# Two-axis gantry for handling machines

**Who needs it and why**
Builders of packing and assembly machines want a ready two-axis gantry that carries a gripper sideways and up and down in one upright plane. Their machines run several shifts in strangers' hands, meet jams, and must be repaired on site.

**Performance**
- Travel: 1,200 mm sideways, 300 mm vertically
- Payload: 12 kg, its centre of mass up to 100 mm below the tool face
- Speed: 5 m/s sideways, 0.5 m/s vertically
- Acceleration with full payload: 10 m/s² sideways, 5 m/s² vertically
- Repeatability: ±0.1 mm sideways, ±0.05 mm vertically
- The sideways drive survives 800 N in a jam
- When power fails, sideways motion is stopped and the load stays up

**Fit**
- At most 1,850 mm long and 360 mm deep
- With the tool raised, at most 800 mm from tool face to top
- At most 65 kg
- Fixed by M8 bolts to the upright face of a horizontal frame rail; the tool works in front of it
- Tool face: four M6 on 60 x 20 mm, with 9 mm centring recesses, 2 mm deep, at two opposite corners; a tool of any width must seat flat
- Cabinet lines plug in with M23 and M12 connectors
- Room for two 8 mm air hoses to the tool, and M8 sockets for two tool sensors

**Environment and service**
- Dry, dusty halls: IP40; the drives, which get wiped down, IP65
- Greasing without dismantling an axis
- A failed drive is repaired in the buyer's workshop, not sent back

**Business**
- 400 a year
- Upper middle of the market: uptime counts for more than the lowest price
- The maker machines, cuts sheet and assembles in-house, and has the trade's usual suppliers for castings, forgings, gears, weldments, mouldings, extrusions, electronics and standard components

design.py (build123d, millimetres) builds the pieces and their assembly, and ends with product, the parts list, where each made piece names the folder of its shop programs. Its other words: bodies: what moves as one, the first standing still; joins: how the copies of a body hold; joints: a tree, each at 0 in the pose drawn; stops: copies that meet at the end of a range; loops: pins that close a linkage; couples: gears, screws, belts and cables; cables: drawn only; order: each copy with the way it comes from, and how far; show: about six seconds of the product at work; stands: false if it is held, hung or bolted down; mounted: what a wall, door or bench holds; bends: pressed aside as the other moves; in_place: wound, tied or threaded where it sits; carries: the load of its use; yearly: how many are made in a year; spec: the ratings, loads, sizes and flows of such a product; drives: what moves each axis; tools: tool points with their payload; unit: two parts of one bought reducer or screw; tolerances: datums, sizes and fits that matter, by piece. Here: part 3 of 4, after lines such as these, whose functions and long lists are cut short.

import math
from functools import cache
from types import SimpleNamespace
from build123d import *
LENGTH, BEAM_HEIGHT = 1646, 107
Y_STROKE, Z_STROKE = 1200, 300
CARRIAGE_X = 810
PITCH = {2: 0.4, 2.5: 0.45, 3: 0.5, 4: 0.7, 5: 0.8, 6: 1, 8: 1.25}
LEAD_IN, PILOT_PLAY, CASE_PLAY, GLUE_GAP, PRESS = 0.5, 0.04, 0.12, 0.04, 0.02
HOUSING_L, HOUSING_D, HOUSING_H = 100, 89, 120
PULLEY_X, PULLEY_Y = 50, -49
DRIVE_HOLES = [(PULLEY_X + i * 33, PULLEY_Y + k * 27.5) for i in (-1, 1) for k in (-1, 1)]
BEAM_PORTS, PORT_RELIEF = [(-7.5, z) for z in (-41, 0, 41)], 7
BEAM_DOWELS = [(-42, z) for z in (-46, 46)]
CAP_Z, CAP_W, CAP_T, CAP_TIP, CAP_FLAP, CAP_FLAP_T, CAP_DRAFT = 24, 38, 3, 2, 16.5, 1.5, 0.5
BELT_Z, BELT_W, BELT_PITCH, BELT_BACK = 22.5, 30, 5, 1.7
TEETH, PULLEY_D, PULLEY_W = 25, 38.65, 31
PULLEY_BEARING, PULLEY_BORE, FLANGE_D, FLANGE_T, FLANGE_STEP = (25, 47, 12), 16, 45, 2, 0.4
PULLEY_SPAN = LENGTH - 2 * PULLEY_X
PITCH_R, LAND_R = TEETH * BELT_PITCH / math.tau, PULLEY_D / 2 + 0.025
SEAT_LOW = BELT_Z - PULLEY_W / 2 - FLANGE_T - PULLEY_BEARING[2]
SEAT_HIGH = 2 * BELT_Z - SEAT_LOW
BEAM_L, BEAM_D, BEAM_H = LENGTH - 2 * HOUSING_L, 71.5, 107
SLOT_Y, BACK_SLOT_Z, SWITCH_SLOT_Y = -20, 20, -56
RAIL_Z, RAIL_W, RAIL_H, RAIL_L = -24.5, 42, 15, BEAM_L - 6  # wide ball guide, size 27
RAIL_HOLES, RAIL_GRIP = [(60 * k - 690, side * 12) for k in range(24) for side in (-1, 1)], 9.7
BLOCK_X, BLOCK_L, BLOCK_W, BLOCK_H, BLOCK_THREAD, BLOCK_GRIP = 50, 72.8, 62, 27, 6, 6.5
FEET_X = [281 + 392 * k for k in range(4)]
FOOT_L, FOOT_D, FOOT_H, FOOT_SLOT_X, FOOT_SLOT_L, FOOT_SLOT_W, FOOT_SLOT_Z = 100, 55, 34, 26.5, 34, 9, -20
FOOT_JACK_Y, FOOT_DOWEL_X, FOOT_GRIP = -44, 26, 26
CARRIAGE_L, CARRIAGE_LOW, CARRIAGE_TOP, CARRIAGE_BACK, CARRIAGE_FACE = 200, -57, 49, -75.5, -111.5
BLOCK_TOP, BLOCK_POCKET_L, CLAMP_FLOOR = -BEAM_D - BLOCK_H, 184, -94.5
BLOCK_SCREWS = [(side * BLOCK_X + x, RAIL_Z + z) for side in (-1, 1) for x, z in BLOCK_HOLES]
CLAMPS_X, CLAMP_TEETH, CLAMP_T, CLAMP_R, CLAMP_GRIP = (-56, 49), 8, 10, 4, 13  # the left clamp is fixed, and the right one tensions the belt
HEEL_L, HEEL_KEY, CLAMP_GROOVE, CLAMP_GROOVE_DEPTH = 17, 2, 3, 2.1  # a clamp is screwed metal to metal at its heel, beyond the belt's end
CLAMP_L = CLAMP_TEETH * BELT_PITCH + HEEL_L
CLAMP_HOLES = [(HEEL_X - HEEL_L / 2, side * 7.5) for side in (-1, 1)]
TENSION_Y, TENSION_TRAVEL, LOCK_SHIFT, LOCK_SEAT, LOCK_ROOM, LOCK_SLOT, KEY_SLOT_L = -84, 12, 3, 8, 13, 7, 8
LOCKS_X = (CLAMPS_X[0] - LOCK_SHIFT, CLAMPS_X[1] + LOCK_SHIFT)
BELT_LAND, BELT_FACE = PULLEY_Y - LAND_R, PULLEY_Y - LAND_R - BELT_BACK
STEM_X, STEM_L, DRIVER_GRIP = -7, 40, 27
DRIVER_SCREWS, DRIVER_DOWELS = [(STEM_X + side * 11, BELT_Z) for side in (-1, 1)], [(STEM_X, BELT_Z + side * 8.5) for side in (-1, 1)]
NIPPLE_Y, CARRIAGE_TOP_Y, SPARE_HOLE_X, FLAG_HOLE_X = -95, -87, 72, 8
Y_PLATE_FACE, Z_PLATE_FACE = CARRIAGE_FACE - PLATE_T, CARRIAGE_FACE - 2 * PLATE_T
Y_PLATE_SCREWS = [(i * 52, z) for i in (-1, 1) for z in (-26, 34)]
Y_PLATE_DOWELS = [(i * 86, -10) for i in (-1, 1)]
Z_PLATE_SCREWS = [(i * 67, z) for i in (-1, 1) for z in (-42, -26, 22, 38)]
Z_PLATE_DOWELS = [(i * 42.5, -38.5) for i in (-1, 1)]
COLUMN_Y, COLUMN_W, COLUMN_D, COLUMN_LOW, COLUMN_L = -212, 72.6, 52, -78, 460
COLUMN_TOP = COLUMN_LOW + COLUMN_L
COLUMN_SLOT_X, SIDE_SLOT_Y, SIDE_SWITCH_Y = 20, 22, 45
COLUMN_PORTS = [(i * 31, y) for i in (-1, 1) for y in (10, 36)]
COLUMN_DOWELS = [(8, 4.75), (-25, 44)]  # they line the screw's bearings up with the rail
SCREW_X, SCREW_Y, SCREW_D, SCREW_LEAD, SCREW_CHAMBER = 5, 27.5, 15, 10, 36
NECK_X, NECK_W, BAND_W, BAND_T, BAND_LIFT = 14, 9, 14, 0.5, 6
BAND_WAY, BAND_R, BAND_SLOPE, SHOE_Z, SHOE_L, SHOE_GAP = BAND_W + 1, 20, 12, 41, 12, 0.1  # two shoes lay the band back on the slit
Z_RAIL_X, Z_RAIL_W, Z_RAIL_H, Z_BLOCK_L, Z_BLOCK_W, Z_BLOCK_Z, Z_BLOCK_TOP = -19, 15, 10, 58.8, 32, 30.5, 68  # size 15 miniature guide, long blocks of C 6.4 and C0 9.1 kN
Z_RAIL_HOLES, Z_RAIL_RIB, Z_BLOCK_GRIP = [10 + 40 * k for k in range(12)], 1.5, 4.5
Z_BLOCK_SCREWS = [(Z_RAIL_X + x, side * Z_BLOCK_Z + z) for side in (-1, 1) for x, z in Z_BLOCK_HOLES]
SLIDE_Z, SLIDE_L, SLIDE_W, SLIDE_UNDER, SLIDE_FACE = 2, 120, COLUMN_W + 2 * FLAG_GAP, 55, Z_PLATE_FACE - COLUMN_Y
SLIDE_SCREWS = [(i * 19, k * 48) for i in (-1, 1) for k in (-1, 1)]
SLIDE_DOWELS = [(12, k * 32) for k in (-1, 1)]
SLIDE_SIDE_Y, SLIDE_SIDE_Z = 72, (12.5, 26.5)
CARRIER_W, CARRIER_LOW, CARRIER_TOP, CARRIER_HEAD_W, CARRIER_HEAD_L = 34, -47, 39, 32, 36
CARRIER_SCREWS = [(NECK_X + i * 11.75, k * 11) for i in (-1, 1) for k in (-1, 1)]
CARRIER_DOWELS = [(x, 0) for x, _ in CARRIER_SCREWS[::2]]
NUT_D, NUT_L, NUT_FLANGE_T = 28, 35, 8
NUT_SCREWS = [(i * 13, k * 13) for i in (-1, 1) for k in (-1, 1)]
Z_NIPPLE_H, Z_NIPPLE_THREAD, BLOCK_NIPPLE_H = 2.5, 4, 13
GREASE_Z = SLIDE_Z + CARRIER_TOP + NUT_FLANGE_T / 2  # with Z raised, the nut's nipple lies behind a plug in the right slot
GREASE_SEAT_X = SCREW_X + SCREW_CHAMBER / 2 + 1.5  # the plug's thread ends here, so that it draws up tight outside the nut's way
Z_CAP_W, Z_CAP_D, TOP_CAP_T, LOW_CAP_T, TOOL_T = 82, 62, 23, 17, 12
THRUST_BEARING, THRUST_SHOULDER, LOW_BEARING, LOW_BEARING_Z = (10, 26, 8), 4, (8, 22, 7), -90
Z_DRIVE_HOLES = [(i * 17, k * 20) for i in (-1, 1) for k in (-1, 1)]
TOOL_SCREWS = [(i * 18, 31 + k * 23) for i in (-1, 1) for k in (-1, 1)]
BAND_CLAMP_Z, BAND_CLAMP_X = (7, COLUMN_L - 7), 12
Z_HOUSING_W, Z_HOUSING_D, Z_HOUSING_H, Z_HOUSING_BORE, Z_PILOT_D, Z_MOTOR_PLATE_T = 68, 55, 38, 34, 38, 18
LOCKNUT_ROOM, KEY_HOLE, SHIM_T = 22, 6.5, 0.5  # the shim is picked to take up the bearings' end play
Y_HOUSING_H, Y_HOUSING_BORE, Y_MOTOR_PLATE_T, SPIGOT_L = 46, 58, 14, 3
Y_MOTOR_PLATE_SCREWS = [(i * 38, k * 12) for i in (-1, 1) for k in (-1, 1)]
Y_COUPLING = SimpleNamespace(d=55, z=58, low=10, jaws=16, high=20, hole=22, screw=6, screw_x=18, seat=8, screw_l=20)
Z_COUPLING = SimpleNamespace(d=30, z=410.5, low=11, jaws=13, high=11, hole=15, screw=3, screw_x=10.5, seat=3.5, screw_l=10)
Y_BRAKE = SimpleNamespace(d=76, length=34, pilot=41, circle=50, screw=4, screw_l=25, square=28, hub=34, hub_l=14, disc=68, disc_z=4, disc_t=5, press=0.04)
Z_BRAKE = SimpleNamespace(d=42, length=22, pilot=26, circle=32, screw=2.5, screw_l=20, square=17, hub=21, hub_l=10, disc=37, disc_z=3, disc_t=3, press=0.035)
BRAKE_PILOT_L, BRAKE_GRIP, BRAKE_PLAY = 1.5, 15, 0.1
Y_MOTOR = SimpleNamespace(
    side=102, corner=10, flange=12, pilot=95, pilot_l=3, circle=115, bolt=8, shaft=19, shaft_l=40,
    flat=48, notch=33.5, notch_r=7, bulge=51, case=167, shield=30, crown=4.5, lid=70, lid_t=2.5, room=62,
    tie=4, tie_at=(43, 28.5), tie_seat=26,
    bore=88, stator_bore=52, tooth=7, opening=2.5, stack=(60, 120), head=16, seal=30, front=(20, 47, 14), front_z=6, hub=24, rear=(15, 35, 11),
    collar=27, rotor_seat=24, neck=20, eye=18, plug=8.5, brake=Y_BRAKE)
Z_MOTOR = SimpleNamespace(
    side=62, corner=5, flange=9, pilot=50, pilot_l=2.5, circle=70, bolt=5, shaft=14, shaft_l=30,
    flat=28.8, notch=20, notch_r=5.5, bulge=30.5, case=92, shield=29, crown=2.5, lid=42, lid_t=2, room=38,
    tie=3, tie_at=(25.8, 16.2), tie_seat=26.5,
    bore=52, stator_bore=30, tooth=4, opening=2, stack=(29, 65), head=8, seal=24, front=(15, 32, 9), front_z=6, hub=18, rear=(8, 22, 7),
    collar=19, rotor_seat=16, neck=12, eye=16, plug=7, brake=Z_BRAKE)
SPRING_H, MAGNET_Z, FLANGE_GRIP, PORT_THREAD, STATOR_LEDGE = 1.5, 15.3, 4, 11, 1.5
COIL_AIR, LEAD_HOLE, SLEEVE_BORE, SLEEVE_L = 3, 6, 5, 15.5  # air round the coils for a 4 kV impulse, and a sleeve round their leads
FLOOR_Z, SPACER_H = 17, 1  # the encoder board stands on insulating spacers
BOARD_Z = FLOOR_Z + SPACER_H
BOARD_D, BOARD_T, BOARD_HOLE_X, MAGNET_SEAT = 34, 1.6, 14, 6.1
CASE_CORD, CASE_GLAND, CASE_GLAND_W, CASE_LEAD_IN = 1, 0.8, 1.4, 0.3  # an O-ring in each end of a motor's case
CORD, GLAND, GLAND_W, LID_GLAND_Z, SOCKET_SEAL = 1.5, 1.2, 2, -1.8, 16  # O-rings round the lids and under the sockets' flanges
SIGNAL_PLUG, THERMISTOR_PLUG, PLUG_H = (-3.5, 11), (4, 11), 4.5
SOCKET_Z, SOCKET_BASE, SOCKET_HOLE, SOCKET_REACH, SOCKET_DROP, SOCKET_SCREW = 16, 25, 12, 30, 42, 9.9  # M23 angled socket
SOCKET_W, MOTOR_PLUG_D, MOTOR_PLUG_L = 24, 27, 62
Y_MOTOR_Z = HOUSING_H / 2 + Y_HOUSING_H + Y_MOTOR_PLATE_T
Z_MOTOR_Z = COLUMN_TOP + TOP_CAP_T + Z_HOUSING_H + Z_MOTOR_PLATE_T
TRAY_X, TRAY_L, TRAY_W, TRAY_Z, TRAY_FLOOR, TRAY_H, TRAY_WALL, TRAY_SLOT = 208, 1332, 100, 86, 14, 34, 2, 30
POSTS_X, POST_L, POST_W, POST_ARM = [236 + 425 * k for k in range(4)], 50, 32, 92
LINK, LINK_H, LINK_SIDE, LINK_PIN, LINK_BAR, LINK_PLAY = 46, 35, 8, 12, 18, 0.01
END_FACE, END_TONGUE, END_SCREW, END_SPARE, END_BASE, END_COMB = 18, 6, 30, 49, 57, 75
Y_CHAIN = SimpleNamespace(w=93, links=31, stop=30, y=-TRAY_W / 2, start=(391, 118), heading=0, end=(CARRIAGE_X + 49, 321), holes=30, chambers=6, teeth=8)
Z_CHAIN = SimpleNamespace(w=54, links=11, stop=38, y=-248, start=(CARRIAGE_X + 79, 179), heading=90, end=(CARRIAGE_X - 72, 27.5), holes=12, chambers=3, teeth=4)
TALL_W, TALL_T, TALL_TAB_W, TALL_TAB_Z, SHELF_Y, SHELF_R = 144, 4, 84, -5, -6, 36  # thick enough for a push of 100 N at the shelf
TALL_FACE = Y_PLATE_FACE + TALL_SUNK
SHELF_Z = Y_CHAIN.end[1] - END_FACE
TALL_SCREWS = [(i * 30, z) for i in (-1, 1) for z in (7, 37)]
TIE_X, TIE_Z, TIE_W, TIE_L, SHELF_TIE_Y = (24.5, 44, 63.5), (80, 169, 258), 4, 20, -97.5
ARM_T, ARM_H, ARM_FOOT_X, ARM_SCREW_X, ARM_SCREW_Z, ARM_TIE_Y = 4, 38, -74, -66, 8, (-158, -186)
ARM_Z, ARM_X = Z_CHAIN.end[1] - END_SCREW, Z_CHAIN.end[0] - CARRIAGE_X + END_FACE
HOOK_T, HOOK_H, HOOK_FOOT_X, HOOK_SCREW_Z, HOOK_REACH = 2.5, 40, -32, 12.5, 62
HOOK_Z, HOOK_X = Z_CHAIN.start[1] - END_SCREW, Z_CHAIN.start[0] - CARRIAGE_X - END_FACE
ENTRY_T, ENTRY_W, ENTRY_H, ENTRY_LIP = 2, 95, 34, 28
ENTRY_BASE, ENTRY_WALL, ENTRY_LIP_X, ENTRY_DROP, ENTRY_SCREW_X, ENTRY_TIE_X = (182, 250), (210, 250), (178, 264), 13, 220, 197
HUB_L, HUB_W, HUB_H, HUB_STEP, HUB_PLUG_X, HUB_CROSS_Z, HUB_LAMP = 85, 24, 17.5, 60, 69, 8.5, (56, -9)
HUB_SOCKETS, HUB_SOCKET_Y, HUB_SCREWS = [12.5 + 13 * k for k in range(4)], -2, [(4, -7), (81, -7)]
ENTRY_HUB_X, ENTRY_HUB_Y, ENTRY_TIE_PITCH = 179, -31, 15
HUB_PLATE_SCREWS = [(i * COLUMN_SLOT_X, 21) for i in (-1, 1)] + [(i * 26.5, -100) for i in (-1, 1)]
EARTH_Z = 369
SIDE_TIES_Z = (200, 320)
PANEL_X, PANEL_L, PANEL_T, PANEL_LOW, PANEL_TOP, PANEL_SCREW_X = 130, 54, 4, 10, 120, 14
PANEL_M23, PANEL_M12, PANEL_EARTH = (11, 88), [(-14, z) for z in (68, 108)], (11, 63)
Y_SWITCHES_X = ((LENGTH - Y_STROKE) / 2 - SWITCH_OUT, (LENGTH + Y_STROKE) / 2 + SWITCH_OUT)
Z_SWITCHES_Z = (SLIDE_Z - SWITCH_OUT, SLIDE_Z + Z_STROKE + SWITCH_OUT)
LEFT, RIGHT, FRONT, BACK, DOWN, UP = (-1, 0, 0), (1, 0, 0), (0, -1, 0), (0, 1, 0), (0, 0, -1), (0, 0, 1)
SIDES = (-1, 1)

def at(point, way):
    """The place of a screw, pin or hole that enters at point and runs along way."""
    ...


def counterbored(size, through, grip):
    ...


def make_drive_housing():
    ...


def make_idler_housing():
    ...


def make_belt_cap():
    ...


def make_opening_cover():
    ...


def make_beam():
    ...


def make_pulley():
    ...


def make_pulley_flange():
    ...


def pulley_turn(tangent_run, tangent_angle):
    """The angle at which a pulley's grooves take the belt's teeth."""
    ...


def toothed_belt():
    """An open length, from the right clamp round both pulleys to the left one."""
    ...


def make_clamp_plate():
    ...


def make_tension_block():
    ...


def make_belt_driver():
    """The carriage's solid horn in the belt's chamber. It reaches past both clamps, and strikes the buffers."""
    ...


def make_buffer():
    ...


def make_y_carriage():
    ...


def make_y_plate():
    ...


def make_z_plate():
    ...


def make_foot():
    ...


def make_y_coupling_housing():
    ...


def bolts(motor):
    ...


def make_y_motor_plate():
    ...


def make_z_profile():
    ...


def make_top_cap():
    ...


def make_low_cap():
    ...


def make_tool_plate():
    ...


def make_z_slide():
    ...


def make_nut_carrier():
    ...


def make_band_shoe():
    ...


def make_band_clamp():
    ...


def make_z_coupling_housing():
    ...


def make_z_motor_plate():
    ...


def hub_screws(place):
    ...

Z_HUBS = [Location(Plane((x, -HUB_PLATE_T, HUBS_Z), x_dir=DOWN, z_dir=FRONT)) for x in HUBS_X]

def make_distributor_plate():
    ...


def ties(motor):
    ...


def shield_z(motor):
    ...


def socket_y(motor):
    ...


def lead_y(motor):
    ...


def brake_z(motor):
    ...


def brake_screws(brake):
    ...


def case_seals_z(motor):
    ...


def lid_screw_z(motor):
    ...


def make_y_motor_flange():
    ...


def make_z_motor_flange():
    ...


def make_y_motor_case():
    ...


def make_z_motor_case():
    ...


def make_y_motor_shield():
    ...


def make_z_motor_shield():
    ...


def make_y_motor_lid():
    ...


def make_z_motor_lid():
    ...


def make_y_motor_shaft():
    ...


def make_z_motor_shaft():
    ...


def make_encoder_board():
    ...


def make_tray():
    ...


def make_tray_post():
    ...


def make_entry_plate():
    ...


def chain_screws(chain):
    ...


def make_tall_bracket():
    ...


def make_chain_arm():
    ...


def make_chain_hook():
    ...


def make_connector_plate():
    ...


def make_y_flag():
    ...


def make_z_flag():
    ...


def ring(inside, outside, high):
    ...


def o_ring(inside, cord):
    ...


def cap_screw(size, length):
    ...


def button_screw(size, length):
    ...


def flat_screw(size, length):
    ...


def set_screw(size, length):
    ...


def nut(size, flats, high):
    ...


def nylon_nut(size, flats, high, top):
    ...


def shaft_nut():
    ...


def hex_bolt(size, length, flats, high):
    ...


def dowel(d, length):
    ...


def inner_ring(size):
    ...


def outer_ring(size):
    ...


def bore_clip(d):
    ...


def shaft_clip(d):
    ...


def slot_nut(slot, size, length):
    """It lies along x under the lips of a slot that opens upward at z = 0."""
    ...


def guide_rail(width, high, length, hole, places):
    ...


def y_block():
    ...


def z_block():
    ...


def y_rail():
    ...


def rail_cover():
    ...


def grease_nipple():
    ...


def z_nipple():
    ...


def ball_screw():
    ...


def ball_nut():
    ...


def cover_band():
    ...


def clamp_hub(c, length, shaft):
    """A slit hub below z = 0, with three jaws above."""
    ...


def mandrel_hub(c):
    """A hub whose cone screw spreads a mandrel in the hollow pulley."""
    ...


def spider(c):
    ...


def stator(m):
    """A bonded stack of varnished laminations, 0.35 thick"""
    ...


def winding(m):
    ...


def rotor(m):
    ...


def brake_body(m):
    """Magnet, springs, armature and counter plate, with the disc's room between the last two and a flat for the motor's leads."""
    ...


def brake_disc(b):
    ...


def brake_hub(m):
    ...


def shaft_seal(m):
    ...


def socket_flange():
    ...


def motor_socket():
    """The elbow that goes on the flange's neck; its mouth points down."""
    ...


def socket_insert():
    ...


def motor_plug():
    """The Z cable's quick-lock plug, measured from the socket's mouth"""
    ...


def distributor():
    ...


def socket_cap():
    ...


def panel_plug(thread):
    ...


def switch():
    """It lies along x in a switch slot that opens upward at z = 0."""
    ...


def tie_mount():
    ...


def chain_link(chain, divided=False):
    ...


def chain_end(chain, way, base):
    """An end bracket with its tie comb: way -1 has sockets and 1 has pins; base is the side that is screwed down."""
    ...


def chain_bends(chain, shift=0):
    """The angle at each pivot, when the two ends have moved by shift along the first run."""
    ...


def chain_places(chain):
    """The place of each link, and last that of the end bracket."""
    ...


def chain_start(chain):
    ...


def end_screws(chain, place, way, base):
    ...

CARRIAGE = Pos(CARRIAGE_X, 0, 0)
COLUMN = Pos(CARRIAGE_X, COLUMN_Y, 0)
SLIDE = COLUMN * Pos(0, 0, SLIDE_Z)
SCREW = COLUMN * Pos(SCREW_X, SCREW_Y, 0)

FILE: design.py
PULLEYS = [Pos(x, PULLEY_Y, 0) for x in (PULLEY_X, LENGTH - PULLEY_X)]
PULLEY_TURNS = [pulley_turn(2 * PULLEY_SPAN + math.pi * PITCH_R, 90), pulley_turn(PULLEY_SPAN, -90)]
MOTORS = [(PULLEYS[0] * Pos(0, 0, Y_MOTOR_Z), Y_MOTOR), (SCREW * Pos(0, 0, Z_MOTOR_Z), Z_MOTOR)]
(MY, _), (MZ, _) = MOTORS
SHIELDS = [place * Pos(0, 0, shield_z(m)) for place, m in MOTORS]
SOCKETS = [shield * Pos(0, socket_y(m), SOCKET_Z) for shield, (_, m) in zip(SHIELDS, MOTORS)]
OVER = Rot(180, 0, 0)
Y_RAIL = Location(Plane((LENGTH / 2, -BEAM_D, RAIL_Z), x_dir=RIGHT, z_dir=FRONT))
Z_RAIL = COLUMN * Location(Plane((Z_RAIL_X, COLUMN_D, COLUMN_LOW + COLUMN_L / 2), x_dir=UP, z_dir=BACK))
Z_BLOCKS = [Z_RAIL * Pos(SLIDE_Z + side * Z_BLOCK_Z - COLUMN_LOW - COLUMN_L / 2, 0, 0) * Rot(0, 0, 90 - side * 90) for side in SIDES]
CLAMPS = [CARRIAGE * Pos(x, 0, BELT_Z) * Rot(0, 90 - side * 90, 0) for x, side in zip(CLAMPS_X, SIDES)]
FEET = [Pos(x, 0, -BEAM_H / 2) for x in FEET_X]
TRAY_TOP = TRAY_Z + TRAY_FLOOR
ENTRY = Pos(0, -TRAY_W / 2, TRAY_TOP)
HUBS = [ENTRY * Pos(ENTRY_HUB_X, ENTRY_HUB_Y, ENTRY_H)] + [COLUMN * hub for hub in Z_HUBS]
PANEL = Pos(PANEL_X, 0, 0)
TIE_MOUNTS = [CARRIAGE * at((ARM_X, y, ARM_Z - 4), RIGHT) for y in ARM_TIE_Y] + [COLUMN * at((COLUMN_W / 2, SIDE_SLOT_Y, z), LEFT) for z in SIDE_TIES_Z]
TOP_CAP_Z, LOW_CAP_Z = COLUMN_TOP + TOP_CAP_T, COLUMN_LOW - LOW_CAP_T
Y_HUB = PULLEYS[0] * Pos(0, 0, Y_COUPLING.z + Y_COUPLING.low + Y_COUPLING.jaws) * Rot(0, 0, 60) * OVER
Z_LOW_HUB = SCREW * Pos(0, 0, Z_COUPLING.z + Z_COUPLING.low)
Z_HIGH_HUB = Z_LOW_HUB * Pos(0, 0, Z_COUPLING.jaws) * Rot(0, 0, 60) * OVER
Y_LINKS, Z_LINKS = chain_places(Y_CHAIN), chain_places(Z_CHAIN)
CHAIN_ENDS = [(Y_CHAIN, chain_start(Y_CHAIN), -1, -1), (Y_CHAIN, Y_LINKS[-1], 1, 1), (Z_CHAIN, chain_start(Z_CHAIN), -1, 1), (Z_CHAIN, Z_LINKS[-1], 1, 1)]
Y_SWITCHES = [Pos(x, SWITCH_SLOT_Y, BEAM_H / 2) for x in Y_SWITCHES_X]
Z_SWITCHES = [COLUMN * Location(Plane((COLUMN_W / 2, SIDE_SWITCH_Y, z), x_dir=UP, z_dir=RIGHT)) for z in Z_SWITCHES_Z]
HOOK_SCREWS = [(i * COLUMN_SLOT_X, HOOK_Z + k * HOOK_SCREW_Z) for k in SIDES for i in SIDES]
EARTH_SCREWS = [(i * COLUMN_SLOT_X, EARTH_Z) for i in SIDES]
ENTRY_SCREWS = [(ENTRY_SCREW_X, y) for y in chain_screws(Y_CHAIN)]
Y_DIVIDED, Z_DIVIDED = range(1, Y_CHAIN.links, 4), range(0, Z_CHAIN.links, 3)  # links with separators

if __name__ == "__main__":
    wide_block, long_block, shoe, small_nipple = y_block(), z_block(), make_band_shoe(), z_nipple()
    y_link, y_divided, z_link, z_divided = [chain_link(chain, divided) for chain in (Y_CHAIN, Z_CHAIN) for divided in (False, True)]
    ends = [place * chain_end(chain, way, base) for chain, place, way, base in CHAIN_ENDS]
    thrust_inner, thrust_outer = ring(10, 19, 8), ring(19.6, 26, 8)
    magnet, washer, lock_washer, nipple, mount = ring(0, 6, 2.5), ring(5.3, 10, 1), ring(6.4, 12, 1.6), grease_nipple(), tie_mount()
    spacer, sleeve = ring(2.2, 5, SPACER_H), ring(SLEEVE_BORE, LEAD_HOLE + 0.1, SLEEVE_L)
    lock_seats = [CARRIAGE * at((x, CARRIAGE_FACE + LOCK_SEAT, BELT_Z), BACK) for x in LOCKS_X]
    pulley_seats = [place * Pos(0, 0, z) for place in PULLEYS for z in (SEAT_LOW, SEAT_HIGH - PULLEY_BEARING[2])]
    thrust_seats = [SCREW * Pos(0, 0, COLUMN_TOP + THRUST_SHOULDER + k * THRUST_BEARING[2]) for k in range(2)]
    assembly = Compound(children=[
        Pos(LENGTH / 2, 0, 0) * make_beam(),  # Beam-1
        Pos(0, 0, 0) * make_drive_housing(),  # Drive housing-1

        Pos(LENGTH, 0, 0) * make_idler_housing(),  # Idler housing-1
        *[at((x, y, z), way) * cap_screw(6, 110) for x, way in ((6.5, RIGHT), (LENGTH - 6.5, LEFT)) for y, z in BEAM_PORTS],  # Housing screw
        *[at((x - 6, y, z), LEFT) * dowel(5, 12) for x in (HOUSING_L, LENGTH - HOUSING_L) for y, z in BEAM_DOWELS],  # Beam dowel
        *[Pos(x, 0, CAP_Z) * Rot(0, turn, 0) * make_belt_cap() for x, turn in ((0, 0), (LENGTH, 180))],  # Belt cap
        *[PULLEYS[k] * at((0, 0, side * HOUSING_H / 2), (0, 0, -side)) * make_opening_cover() for k, side in ((0, -1), (1, -1), (1, 1))],  # Opening cover
        *[place * Pos(0, 0, BELT_Z) * Rot(0, 0, turn) * make_pulley() for place, turn in zip(PULLEYS, PULLEY_TURNS)],  # Pulley
        *[place * at((0, 0, BELT_Z + side * PULLEY_W / 2), (0, 0, -side)) * make_pulley_flange() for place in PULLEYS for side in SIDES],  # Pulley flange
        *[seat * inner_ring(PULLEY_BEARING) for seat in pulley_seats],  # Pulley bearing inner
        *[seat * outer_ring(PULLEY_BEARING) for seat in pulley_seats],  # Pulley bearing outer
        *[place * Pos(0, 0, SEAT_HIGH) * bore_clip(PULLEY_BEARING[1]) for place in PULLEYS],  # Retaining ring
        Pos(LENGTH / 2, PULLEY_Y, BELT_Z - BELT_W / 2) * toothed_belt(),  # Belt-1
        *[at((x, PULLEY_Y, BELT_Z), way) * make_buffer() for x, way in ((HOUSING_L, LEFT), (LENGTH - HOUSING_L, RIGHT))],  # Buffer
        *[SCREW * at((0, 0, z), way) * make_buffer() for z, way in ((COLUMN_LOW, DOWN), (COLUMN_TOP, UP))],  # Buffer
        Y_RAIL * y_rail(),  # Y rail-1
        Y_RAIL * Pos(0, 0, RAIL_H - 0.3) * rail_cover(),  # Rail cover-1
        *[Y_RAIL * Pos(x, y, RAIL_GRIP) * cap_screw(4, 16) for x, y in RAIL_HOLES],  # Y rail screw
        *[Y_RAIL * Pos(CARRIAGE_X - LENGTH / 2 + side * BLOCK_X, 0, 0) * Rot(0, 0, 90 - side * 90) * wide_block for side in SIDES],  # Y block
        *[foot * make_foot() for foot in FEET],  # Foot
        *[foot * Pos(0, SLOT_Y, 0) * OVER * slot_nut(8, 6, 20) for foot in FEET],  # Foot slot nut
        *[foot * at((0, SLOT_Y, -FOOT_GRIP), UP) * cap_screw(6, 35) for foot in FEET],  # Foot screw
        *[foot * Pos(FOOT_DOWEL_X, SLOT_Y, -7.5) * dowel(8, 10) for foot in FEET],  # Foot dowel
        *[foot * at((0, FOOT_JACK_Y, -40), UP) * hex_bolt(8, 40, 13, 5.3) for foot in FEET],  # Levelling screw
        *[foot * at((0, FOOT_JACK_Y, -FOOT_H), UP) * nut(8, 13, 4) for foot in FEET],  # Levelling nut

        CARRIAGE * make_y_carriage(),  # Y carriage-1
        *[CARRIAGE * at((x, BLOCK_TOP - BLOCK_GRIP, z), BACK) * cap_screw(6, 12) for x, z in BLOCK_SCREWS],  # Y block screw
        CARRIAGE * make_belt_driver(),  # Belt driver-1
        *[CARRIAGE * at((x, CARRIAGE_BACK - DRIVER_GRIP, z), BACK) * cap_screw(8, 45) for x, z in DRIVER_SCREWS],  # Driver screw
        *[CARRIAGE * at((x, CARRIAGE_BACK + 6, z), BACK) * dowel(6, 12) for x, z in DRIVER_DOWELS],  # Driver dowel
        *[clamp * Pos(0, BELT_LAND, 0) * make_clamp_plate() for clamp in CLAMPS],  # Clamp plate
        *[clamp * Pos(0, BELT_FACE, 0) * make_tension_block() for clamp in CLAMPS],  # Tension block
        *[clamp * at((x, BELT_FACE - HEEL_KEY - CLAMP_GRIP, z), BACK) * cap_screw(5, 25) for clamp in CLAMPS for x, z in CLAMP_HOLES],  # Clamp screw
        CLAMPS[1] * at((CLAMP_L / 2 + 20, TENSION_Y, 0), LEFT) * set_screw(6, 20),  # Tension screw-1
        *[seat * lock_washer for seat in lock_seats],  # Tension lock washer
        *[seat * Pos(0, 0, 1.6) * cap_screw(6, 25) for seat in lock_seats],  # Tension lock screw
        *[CARRIAGE * at((side * CARRIAGE_L / 2, NIPPLE_Y, RAIL_Z), (-side, 0, 0)) * nipple for side in SIDES],  # Grease nipple
        CARRIAGE * Pos(0, CARRIAGE_TOP_Y, CARRIAGE_TOP) * make_y_flag(),  # Y flag-1
        *[CARRIAGE * Pos(side * FLAG_HOLE_X, CARRIAGE_TOP_Y, CARRIAGE_TOP + 1) * button_screw(4, 8) for side in SIDES],  # Y flag screw
        CARRIAGE * Pos(0, CARRIAGE_FACE, 0) * make_y_plate(),  # Y adapter plate-1
        *[CARRIAGE * at((x, CARRIAGE_FACE - 5.5, z), BACK) * cap_screw(6, 16) for x, z in Y_PLATE_SCREWS],  # Adapter screw
        *[CARRIAGE * at((x, CARRIAGE_FACE + 6, z), BACK) * dowel(6, 12) for x, z in Y_PLATE_DOWELS],  # Adapter dowel
        CARRIAGE * Pos(0, Y_PLATE_FACE, 0) * make_z_plate(),  # Z adapter plate-1
        *[CARRIAGE * at((x, Y_PLATE_FACE - 5.5, z), BACK) * cap_screw(6, 16) for x, z in Z_PLATE_SCREWS],  # Adapter screw
        *[CARRIAGE * at((x, Y_PLATE_FACE + 6, z), BACK) * dowel(6, 12) for x, z in Z_PLATE_DOWELS],  # Adapter dowel

        Pos(0, 0, HOUSING_H / 2) * make_y_coupling_housing(),  # Y coupling housing-1
        *[Pos(x, y, HOUSING_H / 2 + 36) * cap_screw(6, 45) for x, y in DRIVE_HOLES],  # Y housing screw
        MY * Pos(0, 0, -Y_MOTOR_PLATE_T) * make_y_motor_plate(),  # Y motor plate-1
        *[MY * Pos(x, y, -Y_MOTOR.pilot_l - 0.6) * flat_screw(5, 20) for x, y in Y_MOTOR_PLATE_SCREWS],  # Y motor plate screw
        PULLEYS[0] * Pos(0, 0, Y_COUPLING.z + Y_COUPLING.low) * mandrel_hub(Y_COUPLING),  # Y mandrel hub-1
        PULLEYS[0] * Pos(0, 0, Y_COUPLING.z + Y_COUPLING.low + 1) * spider(Y_COUPLING),  # Y spider-1
        Y_HUB * clamp_hub(Y_COUPLING, Y_COUPLING.high, Y_MOTOR.shaft),  # Y clamp hub-1
        Y_HUB * at((Y_COUPLING.screw_x, Y_COUPLING.seat, -Y_COUPLING.high / 2), FRONT) * cap_screw(6, Y_COUPLING.screw_l),  # Y hub screw-1
        MY * make_y_motor_flange(),  # Y motor flange-1
        MY * Pos(0, 0, Y_MOTOR.flange) * make_y_motor_case(),  # Y motor case-1
        SHIELDS[0] * make_y_motor_shield(),  # Y motor shield-1
        SHIELDS[0] * Pos(0, 0, Y_MOTOR.shield + Y_MOTOR.crown) * make_y_motor_lid(),  # Y motor lid-1
        MY * make_y_motor_shaft(),  # Y motor shaft-1
        MY * Pos(0, 0, Y_MOTOR.stack[0]) * stator(Y_MOTOR),  # Y stator-1
        MY * Pos(0, 0, Y_MOTOR.stack[0]) * winding(Y_MOTOR),  # Y winding-1
        MY * Pos(0, 0, Y_MOTOR.stack[0]) * rotor(Y_MOTOR),  # Y rotor-1
        MY * Pos(0, 0, Y_MOTOR.front_z) * inner_ring(Y_MOTOR.front),  # Y front bearing inner-1
        MY * Pos(0, 0, Y_MOTOR.front_z) * outer_ring(Y_MOTOR.front),  # Y front bearing outer-1
        MY * Pos(0, 0, Y_MOTOR.front_z + Y_MOTOR.front[2]) * bore_clip(Y_MOTOR.front[1]),  # Retaining ring-3
        MY * Pos(0, 0, Y_MOTOR.front_z) * OVER * shaft_clip(Y_MOTOR.front[0]),  # Y shaft circlip-1
        SHIELDS[0] * Pos(0, 0, -SPIGOT_L) * inner_ring(Y_MOTOR.rear),  # Y rear bearing inner-1
        SHIELDS[0] * Pos(0, 0, -SPIGOT_L) * outer_ring(Y_MOTOR.rear),  # Y rear bearing outer-1
        SHIELDS[0] * Pos(0, 0, Y_MOTOR.rear[2] - SPIGOT_L) * ring(29, 34.6, SPRING_H),  # Y wave spring-1
        MY * Pos(0, 0, -Y_MOTOR.pilot_l) * shaft_seal(Y_MOTOR),  # Y shaft seal-1
        *[MY * Pos(0, 0, z) * o_ring(Y_MOTOR.bore, CASE_CORD) for z in case_seals_z(Y_MOTOR)],  # Y case seal
        SHIELDS[0] * Pos(0, 0, Y_MOTOR.shield + Y_MOTOR.crown + LID_GLAND_Z) * o_ring(Y_MOTOR.room - 2 * CORD, CORD),  # Y lid seal-1
        MY * Pos(0, 0, brake_z(Y_MOTOR)) * brake_body(Y_MOTOR),  # Y brake body-1
        MY * Pos(0, 0, brake_z(Y_MOTOR) + Y_BRAKE.disc_z) * brake_disc(Y_BRAKE),  # Y brake disc-1
        MY * Pos(0, 0, brake_z(Y_MOTOR)) * brake_hub(Y_MOTOR),  # Y brake hub-1
        *[SHIELDS[0] * Pos(x, y, BRAKE_GRIP - SPIGOT_L) * cap_screw(Y_BRAKE.screw, Y_BRAKE.screw_l) for x, y in brake_screws(Y_BRAKE)],  # Y brake screw
        *[SHIELDS[0] * Pos(x, y, Y_MOTOR.tie_seat) * cap_screw(4, 35) for x, y in ties(Y_MOTOR)],  # Y shield screw
        *[MY * at((x, y, Y_MOTOR.flange - FLANGE_GRIP), UP) * cap_screw(4, 12) for x, y in ties(Y_MOTOR)],  # Y flange screw
        *[MY * Pos(x, y, Y_MOTOR.flange) * cap_screw(8, 25) for x, y in bolts(Y_MOTOR)],  # Y motor screw

        MZ * make_z_motor_flange(),  # Z motor flange-1
        MZ * Pos(0, 0, Z_MOTOR.flange) * make_z_motor_case(),  # Z motor case-1
        SHIELDS[1] * make_z_motor_shield(),  # Z motor shield-1
        SHIELDS[1] * Pos(0, 0, Z_MOTOR.shield + Z_MOTOR.crown) * make_z_motor_lid(),  # Z motor lid-1
        MZ * make_z_motor_shaft(),  # Z motor shaft-1
        MZ * Pos(0, 0, Z_MOTOR.stack[0]) * stator(Z_MOTOR),  # Z stator-1
        MZ * Pos(0, 0, Z_MOTOR.stack[0]) * winding(Z_MOTOR),  # Z winding-1
        MZ * Pos(0, 0, Z_MOTOR.stack[0]) * rotor(Z_MOTOR),  # Z rotor-1
        MZ * Pos(0, 0, Z_MOTOR.front_z) * inner_ring(Z_MOTOR.front),  # Z front bearing inner-1
        MZ * Pos(0, 0, Z_MOTOR.front_z) * outer_ring(Z_MOTOR.front),  # Z front bearing outer-1
        MZ * Pos(0, 0, Z_MOTOR.front_z + Z_MOTOR.front[2]) * bore_clip(Z_MOTOR.front[1]),  # Z retaining ring-1
        MZ * Pos(0, 0, Z_MOTOR.front_z) * OVER * shaft_clip(Z_MOTOR.front[0]),  # Z shaft circlip-1
        SHIELDS[1] * Pos(0, 0, -SPIGOT_L) * inner_ring(Z_MOTOR.rear),  # Z rear bearing inner-1
        SHIELDS[1] * Pos(0, 0, -SPIGOT_L) * outer_ring(Z_MOTOR.rear),  # Z rear bearing outer-1
        SHIELDS[1] * Pos(0, 0, Z_MOTOR.rear[2] - SPIGOT_L) * ring(17, 21.7, SPRING_H),  # Z wave spring-1
        MZ * Pos(0, 0, -Z_MOTOR.pilot_l) * shaft_seal(Z_MOTOR),  # Z shaft seal-1
        *[MZ * Pos(0, 0, z) * o_ring(Z_MOTOR.bore, CASE_CORD) for z in case_seals_z(Z_MOTOR)],  # Z case seal
        SHIELDS[1] * Pos(0, 0, Z_MOTOR.shield + Z_MOTOR.crown + LID_GLAND_Z) * o_ring(Z_MOTOR.room - 2 * CORD, CORD),  # Z lid seal-1
        MZ * Pos(0, 0, brake_z(Z_MOTOR)) * brake_body(Z_MOTOR),  # Brake body-1
        MZ * Pos(0, 0, brake_z(Z_MOTOR) + Z_BRAKE.disc_z) * brake_disc(Z_BRAKE),  # Brake disc-1
        MZ * Pos(0, 0, brake_z(Z_MOTOR)) * brake_hub(Z_MOTOR),  # Brake hub-1
        *[SHIELDS[1] * Pos(x, y, BRAKE_GRIP - SPIGOT_L) * cap_screw(Z_BRAKE.screw, Z_BRAKE.screw_l) for x, y in brake_screws(Z_BRAKE)],  # Brake screw
        *[SHIELDS[1] * Pos(x, y, Z_MOTOR.tie_seat) * cap_screw(3, 35) for x, y in ties(Z_MOTOR)],  # Z shield screw
        *[MZ * at((x, y, Z_MOTOR.flange - FLANGE_GRIP), UP) * cap_screw(3, 12) for x, y in ties(Z_MOTOR)],  # Z flange screw
        *[MZ * Pos(x, y, Z_MOTOR.flange) * cap_screw(5, 20) for x, y in bolts(Z_MOTOR)],  # Z motor screw
        *[shield * Pos(0, 0, MAGNET_Z - 2.5) * magnet for shield in SHIELDS],  # Encoder magnet
        *[shield * Pos(0, lead_y(m), -SPIGOT_L) * sleeve for shield, (_, m) in zip(SHIELDS, MOTORS)],  # Lead sleeve
        *[shield * Pos(side * BOARD_HOLE_X, 0, FLOOR_Z) * spacer for shield in SHIELDS for side in SIDES],  # Board spacer
        *[shield * Pos(0, 0, BOARD_Z) * make_encoder_board() for shield in SHIELDS],  # Encoder board
        *[shield * Pos(side * BOARD_HOLE_X, 0, BOARD_Z + BOARD_T) * cap_screw(2, 6) for shield in SHIELDS for side in SIDES],  # Board screw
        *[shield * at(((m.room - CASE_PLAY) / 2 + 6, 0, lid_screw_z(m)), LEFT) * set_screw(3, 6) for shield, (_, m) in zip(SHIELDS, MOTORS)],  # Lid screw
        *[place * socket_flange() for place in SOCKETS],  # Socket flange
        *[place * at((0, GLAND / 2, 0), FRONT) * o_ring(SOCKET_SEAL, CORD) for place in SOCKETS],  # Socket seal
        *[place * motor_socket() for place in SOCKETS],  # Motor socket
        *[place * Pos(0, SOCKET_REACH, -SOCKET_DROP) * socket_insert() for place in SOCKETS],  # Socket insert
        SOCKETS[1] * Pos(0, SOCKET_REACH, -SOCKET_DROP) * motor_plug(),  # Motor plug-1
        *[place * at((i * SOCKET_SCREW, 3, k * SOCKET_SCREW), FRONT) * cap_screw(2.5, 8) for place in SOCKETS for i in SIDES for k in SIDES],  # Socket screw

        COLUMN * Pos(0, 0, COLUMN_LOW) * make_z_profile(),  # Z profile-1
        Z_RAIL * guide_rail(Z_RAIL_W, Z_RAIL_H, COLUMN_L - 2, counterbored(3, Z_RAIL_H, 5.5), [(z - COLUMN_L / 2, 0) for z in Z_RAIL_HOLES]),  # Z rail-1
        *[Z_RAIL * Pos(z - COLUMN_L / 2, 0, 5.5) * cap_screw(3, 12) for z in Z_RAIL_HOLES],  # Z rail screw
        *[place * long_block for place in Z_BLOCKS],  # Z block
        *[place * at((Z_BLOCK_L / 2, 0, BLOCK_NIPPLE_H), LEFT) * small_nipple for place in Z_BLOCKS],  # Z grease nipple
        COLUMN * at((SCREW_X + CARRIER_W / 2 - Z_NIPPLE_H, SIDE_SLOT_Y, GREASE_Z), LEFT) * small_nipple,  # Z grease nipple-3
        COLUMN * at((GREASE_SEAT_X + 4.9, SIDE_SLOT_Y, GREASE_Z), LEFT) * set_screw(5, 5),  # Grease plug-1
        SLIDE * make_z_slide(),  # Z slide-1
        *[SLIDE * at((x, Z_BLOCK_TOP + Z_BLOCK_GRIP, z), FRONT) * cap_screw(3, 8) for x, z in Z_BLOCK_SCREWS],  # Z block screw
        *[SLIDE * at((x, SLIDE_FACE + 6, z), FRONT) * cap_screw(5, 14) for x, z in SLIDE_SCREWS],  # Slide screw
        *[SLIDE * at((x, SLIDE_FACE - 4.5, z), FRONT) * dowel(5, 10) for x, z in SLIDE_DOWELS],  # Slide dowel
        SLIDE * make_nut_carrier(),  # Nut carrier-1
        *[SLIDE * at((x, Z_BLOCK_TOP + 4, z), FRONT) * cap_screw(4, 12) for x, z in CARRIER_SCREWS],  # Carrier screw
        *[SLIDE * at((x, Z_BLOCK_TOP - 5.5, z), FRONT) * dowel(4, 10) for x, z in CARRIER_DOWELS],  # Carrier dowel
        *[SLIDE * Pos(NECK_X, Z_BLOCK_TOP, side * SHOE_Z) * shoe for side in SIDES],  # Band shoe
        *[SLIDE * at((NECK_X, Z_BLOCK_TOP + Z_BLOCK_GRIP, side * SHOE_Z), FRONT) * cap_screw(3, 12) for side in SIDES],  # Shoe screw
        SCREW * Pos(0, 0, SLIDE_Z + CARRIER_TOP) * ball_nut(),  # Ball nut-1
        *[SCREW * Pos(x, y, SLIDE_Z + CARRIER_TOP + NUT_FLANGE_T) * cap_screw(4, 16) for x, y in NUT_SCREWS],  # Ball nut screw
        SCREW * ball_screw(),  # Ball screw-1
        *[seat * thrust_inner for seat in thrust_seats],  # Thrust bearing inner
        *[seat * thrust_outer for seat in thrust_seats],  # Thrust bearing outer
        thrust_seats[1] * Pos(0, 0, THRUST_BEARING[2]) * shaft_nut(),  # Locknut-1
        thrust_seats[1] * Pos(0, 0, THRUST_BEARING[2]) * ring(20, 25.9, SHIM_T),  # Bearing shim-1
        SCREW * Pos(0, 0, LOW_BEARING_Z) * inner_ring(LOW_BEARING),  # Floating bearing inner-1
        SCREW * Pos(0, 0, LOW_BEARING_Z) * outer_ring(LOW_BEARING),  # Floating bearing outer-1
        SCREW * Pos(0, 0, LOW_BEARING_Z) * OVER * shaft_clip(LOW_BEARING[0]),  # Screw circlip-1
        COLUMN * Pos(NECK_X, COLUMN_D, 0) * cover_band(),  # Cover band-1
        *[COLUMN * at((NECK_X, COLUMN_D + BAND_T, COLUMN_LOW + z), FRONT) * make_band_clamp() for z in BAND_CLAMP_Z],  # Band clamp
        *[COLUMN * at((NECK_X + side * BAND_CLAMP_X, COLUMN_D + BAND_T + 2, COLUMN_LOW + z), FRONT) * cap_screw(3, 8) for z in BAND_CLAMP_Z for side in SIDES],  # Band screw
        *[COLUMN * Pos(x, y, z - 6) * dowel(4, 12) for z in (COLUMN_TOP, COLUMN_LOW) for x, y in COLUMN_DOWELS],  # Cap dowel
        COLUMN * Pos(0, 0, COLUMN_TOP) * make_top_cap(),  # Top cap-1
        *[COLUMN * Pos(x, y, COLUMN_TOP + 17) * cap_screw(5, 30) for x, y in COLUMN_PORTS],  # Top cap screw
        COLUMN * Pos(0, 0, LOW_CAP_Z) * make_low_cap(),  # Low cap-1
        *[COLUMN * at((x, y, COLUMN_LOW - 11), UP) * cap_screw(5, 25) for x, y in COLUMN_PORTS],  # Low cap screw
        COLUMN * Pos(0, 0, LOW_CAP_Z - TOOL_T) * make_tool_plate(),  # Tool plate-1
        *[COLUMN * at((x, y, LOW_CAP_Z - 4.5), UP) * cap_screw(5, 14) for x, y in TOOL_SCREWS],  # Tool plate screw
        SCREW * Pos(0, 0, TOP_CAP_Z) * make_z_coupling_housing(),  # Z coupling housing-1
        MZ * Pos(0, 0, -Z_MOTOR_PLATE_T) * make_z_motor_plate(),  # Z motor plate-1
        *[MZ * Pos(x, y, 10 - Z_MOTOR_PLATE_T) * cap_screw(4, 60) for x, y in Z_DRIVE_HOLES],  # Z housing screw
        Z_LOW_HUB * clamp_hub(Z_COUPLING, Z_COUPLING.low, 8),  # Z screw hub-1
        Z_LOW_HUB * Pos(0, 0, 1) * spider(Z_COUPLING),  # Z spider-1
        Z_HIGH_HUB * clamp_hub(Z_COUPLING, Z_COUPLING.high, Z_MOTOR.shaft),  # Z motor hub-1
        *[hub * at((Z_COUPLING.screw_x, Z_COUPLING.seat, -Z_COUPLING.low / 2), FRONT) * cap_screw(3, Z_COUPLING.screw_l) for hub in (Z_LOW_HUB, Z_HIGH_HUB)],  # Z hub screw
        SLIDE * Pos(SLIDE_W / 2, 0, 0) * make_z_flag(),  # Z flag-1
        *[SLIDE * at((SLIDE_W / 2 + 1, SLIDE_SIDE_Y, z), LEFT) * cap_screw(3, 5) for z in SLIDE_SIDE_Z],  # Z flag screw
        *[COLUMN * Location(Plane((x, 0, z), x_dir=UP, z_dir=FRONT)) * slot_nut(5, 5, 12) for x, z in HUB_PLATE_SCREWS[:2] + HOOK_SCREWS + EARTH_SCREWS],  # Z slot nut
        *[place * Rot(0, 0, 90) * slot_nut(5, 4, 12) for place in TIE_MOUNTS[2:]],  # Side slot nut
        *[COLUMN * at((x, 0, z), BACK) * washer for x, z in EARTH_SCREWS],  # Earth washer
        *[COLUMN * at((x, -1, z), BACK) * button_screw(5, 6) for x, z in EARTH_SCREWS],  # Earth screw
        COLUMN * make_distributor_plate(),  # Distributor plate-1
        *[COLUMN * at((x, -4.5, z), BACK) * cap_screw(5, 10) for x, z in HUB_PLATE_SCREWS[:2]],  # Upper plate screw
        *[COLUMN * at((x, -4.5, z), BACK) * cap_screw(5, 12) for x, z in HUB_PLATE_SCREWS[2:]],  # Lower plate screw
        *[hub * distributor() for hub in HUBS],  # Distributor
        *[place * cap_screw(3, 20) for hub in HUBS for place in hub_screws(hub)],  # Distributor screw
        *[HUBS[0] * at((x, y, -ENTRY_T), UP) * nylon_nut(3, 5.5, 2.4, 4) for x, y in HUB_SCREWS],  # Distributor nut
        *[hub * Pos(x, HUB_SOCKET_Y, HUB_H) * socket_cap() for hub in HUBS[:2] for x in HUB_SOCKETS[:2]],  # Socket cap
        *[place * switch() for place in Y_SWITCHES + Z_SWITCHES],  # Switch
        *[place * Pos(0, 0, -1) * set_screw(3, 4) for place in Y_SWITCHES + Z_SWITCHES],  # Switch screw

        Pos(TRAY_X, -TRAY_W / 2, TRAY_Z) * make_tray(),  # Tray-1
        *[Pos(x, 0, BEAM_H / 2) * make_tray_post() for x in POSTS_X],  # Tray post
        *[Pos(x, SLOT_Y, TRAY_Z + 4) * cap_screw(5, 45) for x in POSTS_X],  # Post screw
        *[Pos(x, SLOT_Y, BEAM_H / 2) * slot_nut(8, 5, 16) for x in POSTS_X],  # Slot nut
        *[Pos(x, y, TRAY_TOP) * slot_nut(8, 5, 16) for x in (ENTRY_SCREW_X, Y_CHAIN.start[0] - END_SCREW) for y in chain_screws(Y_CHAIN)],  # Slot nut
        *[PANEL * at((side * PANEL_SCREW_X, 0, BACK_SLOT_Z), FRONT) * slot_nut(8, 5, 16) for side in SIDES],  # Slot nut
        ENTRY * make_entry_plate(),  # Entry plate-1
        *[Pos(x, y, TRAY_TOP + ENTRY_T) * button_screw(5, 10) for x, y in ENTRY_SCREWS],  # Sheet screw
        PANEL * make_connector_plate(),  # Connector plate-1
        *[PANEL * at((side * PANEL_SCREW_X, PANEL_T, BACK_SLOT_Z), FRONT) * button_screw(5, 12) for side in SIDES],  # Panel screw
        PANEL * at((PANEL_M23[0], PANEL_T, PANEL_M23[1]), FRONT) * panel_plug(20),  # Motor feed-through-1
        PANEL * at((PANEL_M23[0], 0, PANEL_M23[1]), BACK) * nut(20, 24, 3),  # Motor feed-through nut-1
        *[PANEL * at((x, PANEL_T, z), FRONT) * panel_plug(16) for x, z in PANEL_M12],  # Signal feed-through
        *[PANEL * at((x, 0, z), BACK) * nut(16, 19, 3) for x, z in PANEL_M12],  # Signal feed-through nut
        PANEL * at((PANEL_EARTH[0], 0, PANEL_EARTH[1]), BACK) * washer,  # Earth washer-3
        PANEL * at((PANEL_EARTH[0], -1, PANEL_EARTH[1]), BACK) * button_screw(5, 6),  # Earth screw-3
        CARRIAGE * make_tall_bracket(),  # Tall bracket-1
        *[CARRIAGE * at((x, TALL_FACE + 0.1, z), BACK) * flat_screw(4, 10) for x, z in TALL_SCREWS],  # Bracket screw
        CARRIAGE * Pos(0, Z_PLATE_FACE, ARM_Z) * make_chain_arm(),  # Chain arm-1

        *[CARRIAGE * at((ARM_SCREW_X, Z_PLATE_FACE - ARM_T, ARM_Z + side * ARM_SCREW_Z), BACK) * cap_screw(5, 12) for side in SIDES],  # Arm screw
        *[place * mount for place in TIE_MOUNTS],  # Tie mount
        *[place * Pos(0, 0, 3) * button_screw(4, 8) for place in TIE_MOUNTS],  # Tie mount screw
        COLUMN * Pos(0, 0, HOOK_Z) * make_chain_hook(),  # Chain hook-1
        *[COLUMN * at((x, -HOOK_T, z), BACK) * cap_screw(5, 8) for x, z in HOOK_SCREWS],  # Hook screw
        ends[0],  # Y chain fixed end-1
        ends[1],  # Y chain moving end-1
        ends[2],  # Z chain moving end-1
        ends[3],  # Z chain fixed end-1
        *[place * flat_screw(5, 16) for place in end_screws(*CHAIN_ENDS[0])],  # Tray end screw
        *[place * flat_screw(5, 20) for end in CHAIN_ENDS[1:] for place in end_screws(*end)],  # Chain end screw
        *[place * Pos(0, 0, -7.9 - t) * OVER * nylon_nut(5, 8, 4.7, 6.2) for end, t in zip(CHAIN_ENDS[1:], (TALL_T, HOOK_T, ARM_T)) for place in end_screws(*end)],  # Chain end nut
        *[place * y_link for k, place in enumerate(Y_LINKS[:-1]) if k not in Y_DIVIDED],  # Y link
        *[Y_LINKS[k] * y_divided for k in Y_DIVIDED],  # Y divided link
        *[place * z_link for k, place in enumerate(Z_LINKS[:-1]) if k not in Z_DIVIDED],  # Z link
        *[Z_LINKS[k] * z_divided for k in Z_DIVIDED],  # Z divided link
    ])
    assembly.locate(Pos(0, 0, BEAM_HEIGHT))


def spot(place, *point):
    """A point of a module, measured from the floor."""
    return [round(v, 3) for v in (Pos(0, 0, BEAM_HEIGHT) * place * Pos(*point)).position]


def n(name, first=1, last=None):
    """Copies of a piece: the first so many, or those from first to last."""
    return [f"{name}-{k}" for k in (range(1, first + 1) if last is None else range(first, last + 1))]


def one(*names):
    return [f"{name}-1" for name in names]


def made(name, material="aluminium 6061-T6", finish="aluminium", **more):
    return {name: {"folder": name.lower().replace(" ", "_"), "material": material, "finish": finish, **more}}


def standard(size, *names):
    plated = {"finish": "zinc steel"} if size.startswith(("ISO4762", "ISO7380", "ISO10642")) else {}
    return {name: {"bought": size, **plated} for name in names}


def unit(name, bought, material, finish, grams, **more):
    return {name: {"bought": bought, "material": material, "finish": finish, "grams": grams, **more}}


def thread(size, start, end, male=False, pitch=None):
    return {"male": male, "d": size, "pitch": pitch or PITCH[size], "from": list(start), "to": list(end)}


def hub_thread(c, length):
    return [thread(c.screw, (c.screw_x, -0.75, -length / 2), (c.screw_x, -math.sqrt(c.d ** 2 / 4 - c.screw_x ** 2), -length / 2))]


def brake_threads(b):
    return [thread(b.screw, (x, y, b.length), (x, y, b.length - b.screw_l + BRAKE_GRIP - 2)) for x, y in brake_screws(b)]


def nipple_thread(x, y, z):
    return thread(3, (x, y, z), (x - Z_NIPPLE_THREAD - 1, y, z))


def link_names(axis, chain, divided):
    plain = [k for k in range(chain.links) if k not in divided]
    return [f"{axis} divided link-{divided.index(k) + 1}" if k in divided else f"{axis} link-{plain.index(k) + 1}" for k in range(chain.links)]


def chain_joints(axis, chain, first_body, places):
    """A link stops at straight, so that the free run carries itself."""
    return [{"name": f"{axis} pivot {k + 1}", "type": "hinge", "on": f"{axis} link {k}" if k else first_body, "moves": f"{axis} link {k + 1}", "at": spot(place, 0, 0, 0),
             "axis": FRONT, "range": [round(-LINK_PLAY - bend, 3), round(chain.stop - bend, 3)], "limp": True} for k, (place, bend) in enumerate(zip(places, chain_bends(chain)))]


def put(copies, way=UP, travel=60, **more):
    return {"put": copies, "from": way, "travel": travel, **more}


def each(copies, way=UP, travel=60):
    return [put([copy], way, travel) for copy in copies]


def build(name, steps, way=UP, travel=100):
    return [{"group": name, "steps": steps}, put([f"@{name}"], way, travel)]


def rings(name, k=1):
    return [f"{name} inner-{k}", f"{name} outer-{k}"]


def end_steps(k, housing, inward):
    """An end housing with its pulley, built aside and bolted to the beam."""
    outward = (-inward[0], 0, 0)
    pulley = [{"put": [f"Pulley-{k}"]}, put([f"Pulley flange-{2 * k - 1}"], DOWN), put([f"Pulley flange-{2 * k}"]),
              put(rings("Pulley bearing", 2 * k - 1), DOWN), put(rings("Pulley bearing", 2 * k))]
    steps = [{"put": one(housing)}, *build(f"pulley {k}", pulley), put([f"Retaining ring-{k}"], UP, 20), put([f"Buffer-{k}"], inward, 10)]
    return [put(n("Beam dowel", 2 * k - 1, 2 * k), outward, 20), *build(f"end {k}", steps, outward), put(n("Housing screw", 3 * k - 2, 3 * k), outward, 120)]


def motor_steps(axis, k, brake, clip, hub, hub_screw, screw_way):
    """A servo motor with its coupling hub, built aside. The brake is bolted to the shield in the open, and goes on with it."""
    shaft = [{"put": one(f"{axis} motor shaft")}, put(rings(f"{axis} front bearing"), DOWN, 70), put(one(f"{axis} shaft circlip"), DOWN, 60)]
    case = [{"put": one(f"{axis} motor case")}, put(one(f"{axis} stator", f"{axis} winding"), UP, 160)]
    shield = [{"put": one(f"{axis} motor shield")}, put([f"Lead sleeve-{k}"], DOWN, 20), put(one(f"{axis} wave spring"), DOWN, 20), put(rings(f"{axis} rear bearing"), DOWN, 20),
              put(one(f"{brake} body", f"{brake} disc"), DOWN, 20), put(n(f"{brake} screw", 3), UP, 50)]
    socket = [{"put": [f"Socket flange-{k}"]}, put([f"Socket seal-{k}"], FRONT, 10)]
    lid = [{"put": one(f"{axis} motor lid")}, put(one(f"{axis} lid seal"), DOWN, 15)]
    return [{"put": one(f"{axis} motor flange")}, *build(f"{axis} shaft", shaft, UP, 80), put([clip], UP, 180), put(one(f"{axis} rotor"), UP, 140), put(one(f"{brake} hub")),
            put([f"{axis} case seal-1"], UP, 200), *build(f"{axis} case", case, UP, 200), put(n(f"{axis} flange screw", 4), DOWN, 25),
            put([f"{axis} case seal-2"], UP, 30), *build(f"{axis} shield", shield, UP, 70), put(n(f"{axis} shield screw", 4)),
            put([f"Encoder magnet-{k}"], UP, 30), put(n("Board spacer", 2 * k - 1, 2 * k), UP, 30), put([f"Encoder board-{k}"], UP, 30), put(n("Board screw", 2 * k - 1, 2 * k), UP, 30),
            *build(f"{axis} socket", socket, BACK, 20), put(n("Socket screw", 4 * k - 3, 4 * k), BACK, 25),
            put([f"Motor socket-{k}", f"Socket insert-{k}"], BACK, 20), *build(f"{axis} lid", lid, UP, 20), put([f"Lid screw-{k}"], RIGHT, 25),
            put(one(f"{axis} shaft seal"), DOWN), put([hub], DOWN), put([hub_screw], screw_way, 40)]


def travel(start, end, seconds):
    """Steps of a smooth move of (Y, Z); the chains roll along."""
    count, steps = math.ceil(max(abs(end[0] - start[0]) / 30, abs(end[1] - start[1]) / 22)), []
    for k in range(1, count + 1):
        y, z = [a + (b - a) * k / count for a, b in zip(start, end)]
        move = {"Y": y, "Z": z}
        for axis, chain, shift in (("Y", Y_CHAIN, y), ("Z", Z_CHAIN, -z)):
            move |= {f"{axis} pivot {i + 1}": round(now - drawn, 5) for i, (now, drawn) in enumerate(zip(chain_bends(chain, shift), chain_bends(chain)))}
        eased = (math.acos(1 - 2 * k / count) - math.acos(1 - 2 * (k - 1) / count)) / math.pi
        steps.append({"move": move, "seconds": round(seconds * eased, 3), "steady": True})
    return steps


def lay(body, place, *points):
    """Points of a cable, each with its direction, in a module's coordinates."""
    return [[body, spot(place, *point), [round(v, 3) for v in Vector(spot(place, *way)) - Vector(spot(place, 0, 0, 0))]] for point, way in points]


def y_run(lane):
    """From its tie on the entry plate through the Y chain, over the shelf and down the tall bracket; lane is the chamber's offset."""
    y, x, top = Y_CHAIN.y + lane, CARRIAGE_X - 53 - 0.45 * lane, TRAY_TOP + 14
    return (lay("frame", Pos(), ((ENTRY_TIE_X, Y_CHAIN.y - 23 + 0.6 * lane, top - 5), RIGHT), ((Y_CHAIN.start[0] - END_COMB, y, top), RIGHT))
            + [lay(f"Y link {k + 1}", place, ((LINK / 2, lane, 0), RIGHT))[0] for k, place in enumerate(Y_LINKS[:-1])]
            + lay("carriage", Pos(), ((Y_CHAIN.end[0] - END_COMB + 6, y, SHELF_Z + 15), LEFT), ((x, Y_PLATE_FACE + 27, SHELF_Z + 15), FRONT),
                  ((x, Y_PLATE_FACE - 10, TIE_Z[2] + 20), DOWN), ((x, Y_PLATE_FACE - 6, TIE_Z[1]), DOWN), ((x, Y_PLATE_FACE - 7, TIE_Z[0] + 20), DOWN)))


def z_run(lane, x, y):
    """Past the chain arm at x, y and through the Z chain."""
    chamber, leg = Z_CHAIN.y + lane, Z_CHAIN.end[1] - END_COMB
    return (lay("carriage", Pos(), ((x, y, ARM_Z), DOWN), ((x, y, leg), DOWN), ((Z_CHAIN.end[0], (y + chamber) / 2, leg - (y - chamber) / 2), FRONT), ((Z_CHAIN.end[0] + 3, chamber, leg), UP))
            + [lay(f"Z link {k + 1}", place, ((LINK / 2, lane, 0), LEFT))[0] for k, place in enumerate(Z_LINKS[:-1])][::-1]
            + lay("column", Pos(), ((Z_CHAIN.start[0] - 3, chamber, Z_CHAIN.start[1] - END_COMB), DOWN)))


def from_panel(plug):
    x, z = plug
    return lay("frame", PANEL, ((x, -8, z), FRONT), ((x, -15, z), FRONT))


def into_motor(body, k):
    return lay(body, SOCKETS[k], ((0, SOCKET_REACH, -SOCKET_DROP - MOTOR_PLUG_L - 6), UP), ((0, SOCKET_REACH, -SOCKET_DROP + 6), UP))


def into_hub(body, k, x):
    """Down into a socket or onto the plug of a distributor."""
    top = 27 if x == HUB_PLUG_X else HUB_H
    return lay(body, HUBS[k], ((x, HUB_SOCKET_Y, top + 3), DOWN), ((x, HUB_SOCKET_Y, top - 4), DOWN))


def motor_leads(body, k):
    """From the socket to the three phases, the encoder and the brake, and from the thermistor to the encoder."""
    m, shield = MOTORS[k][1], SHIELDS[k]
    mouth, y, coil, top = socket_y(m) + 6, lead_y(m), m.stack[1] + m.head - shield_z(m) - 1, BOARD_Z + BOARD_T + PLUG_H
    down = lambda x, back: [((x, y + back, SOCKET_Z - 7), DOWN), ((x, y + back, -SPIGOT_L), DOWN)]
    leads = [(1.3, "orange rubber", [((x, mouth, SOCKET_Z - back), FRONT), *down(x, back), ((x, y + back, coil + 8), DOWN), ((x, y - 2.5, coil), DOWN)])
             for x, back in ((-1.6, -0.1), (-0.9, 1.3), (0.7, 1.5))]
    leads += [(2, "grey rubber", [((0, mouth, SOCKET_Z + 3), FRONT), ((0, m.room / 2, SOCKET_Z + 4), (0, -1, 0.6)), ((*SIGNAL_PLUG, top + 2), DOWN), ((*SIGNAL_PLUG, top - 4), DOWN)]),
              (1, "white rubber", [((*THERMISTOR_PLUG, top - 4), UP), ((*THERMISTOR_PLUG, top + 1), UP), ((2, m.room / 2 - 1, SOCKET_Z + 5), (0, 1, -0.5)), *down(1.7, 0),
                                   ((1.7, y, coil + 8), DOWN), ((2.5, y - 2.5, coil), DOWN)])]
    leads += [(1, f"{colour} rubber", [((x, mouth, SOCKET_Z - 2), FRONT), *down(x, -1.55), ((x, y - SLEEVE_BORE / 2 - 0.5, -SPIGOT_L - 6), DOWN)]) for x, colour in ((0.4, "red"), (-0.7, "blue"))]
    return [{"d": d, "finish": finish, "through": lay(body, shield, *points)} for d, finish, points in leads]


Y_NAMES, Z_NAMES = link_names("Y", Y_CHAIN, Y_DIVIDED), link_names("Z", Z_CHAIN, Z_DIVIDED)
Y_CHAMBER, Z_CHAMBER = [(chain.w - 2 * LINK_SIDE) / chain.chambers for chain in (Y_CHAIN, Z_CHAIN)]
Y_RANGE = [(LENGTH + side * Y_STROKE) / 2 - CARRIAGE_X for side in SIDES]
CYCLE = [((0, 0), 0), ((-580, 0), 0.8), ((-580, -295), 0.8), ((-580, 0), 0.8), ((605, 0), 1.3), ((605, -295), 0.8), ((605, 0), 0.8), ((0, 0), 0.8)]
Y_GUIDE, Z_GUIDE = "wide ball rail guide size 27, rail 42 x 15, with two blocks and cover strip", "miniature ball rail guide size 15 with two long blocks"
Y_KIT = "frameless servo motor 88 x 60 with laminated stator, potted coils, magnets and double-insulated thermistor, 565 V 3.5 A 1450 W, 5.1 Nm, 13.7 Nm peak"
Z_KIT = "frameless servo motor 52 x 36 with laminated stator, potted coils, magnets and double-insulated thermistor, 325 V 2.2 A 310 W, 1 Nm, 3.1 Nm peak"
Y_JAW, Z_JAW = "jaw coupling 55, bore 19 and expanding mandrel 16, 35 Nm", "jaw coupling 30, bores 8 and 14, 12 Nm"
BALL_SCREW, SOCKET = "ball screw 15 x 10, nut 28 x 43 with its flange cut square, finished ends", "angled M23 hybrid socket 630 V 30 A"
Y_BRAKE_UNIT, Z_BRAKE_UNIT = "spring-applied power-off brake 76, 24 V 18 W, 12 Nm, for emergency stops", "spring-applied power-off holding brake 42, 24 V 8 W, 2 Nm"
Y_CARRIER, Z_CARRIER = "energy chain 77 x 26, pitch 46, radius 100", "energy chain 38 x 26, pitch 46, radius 75"
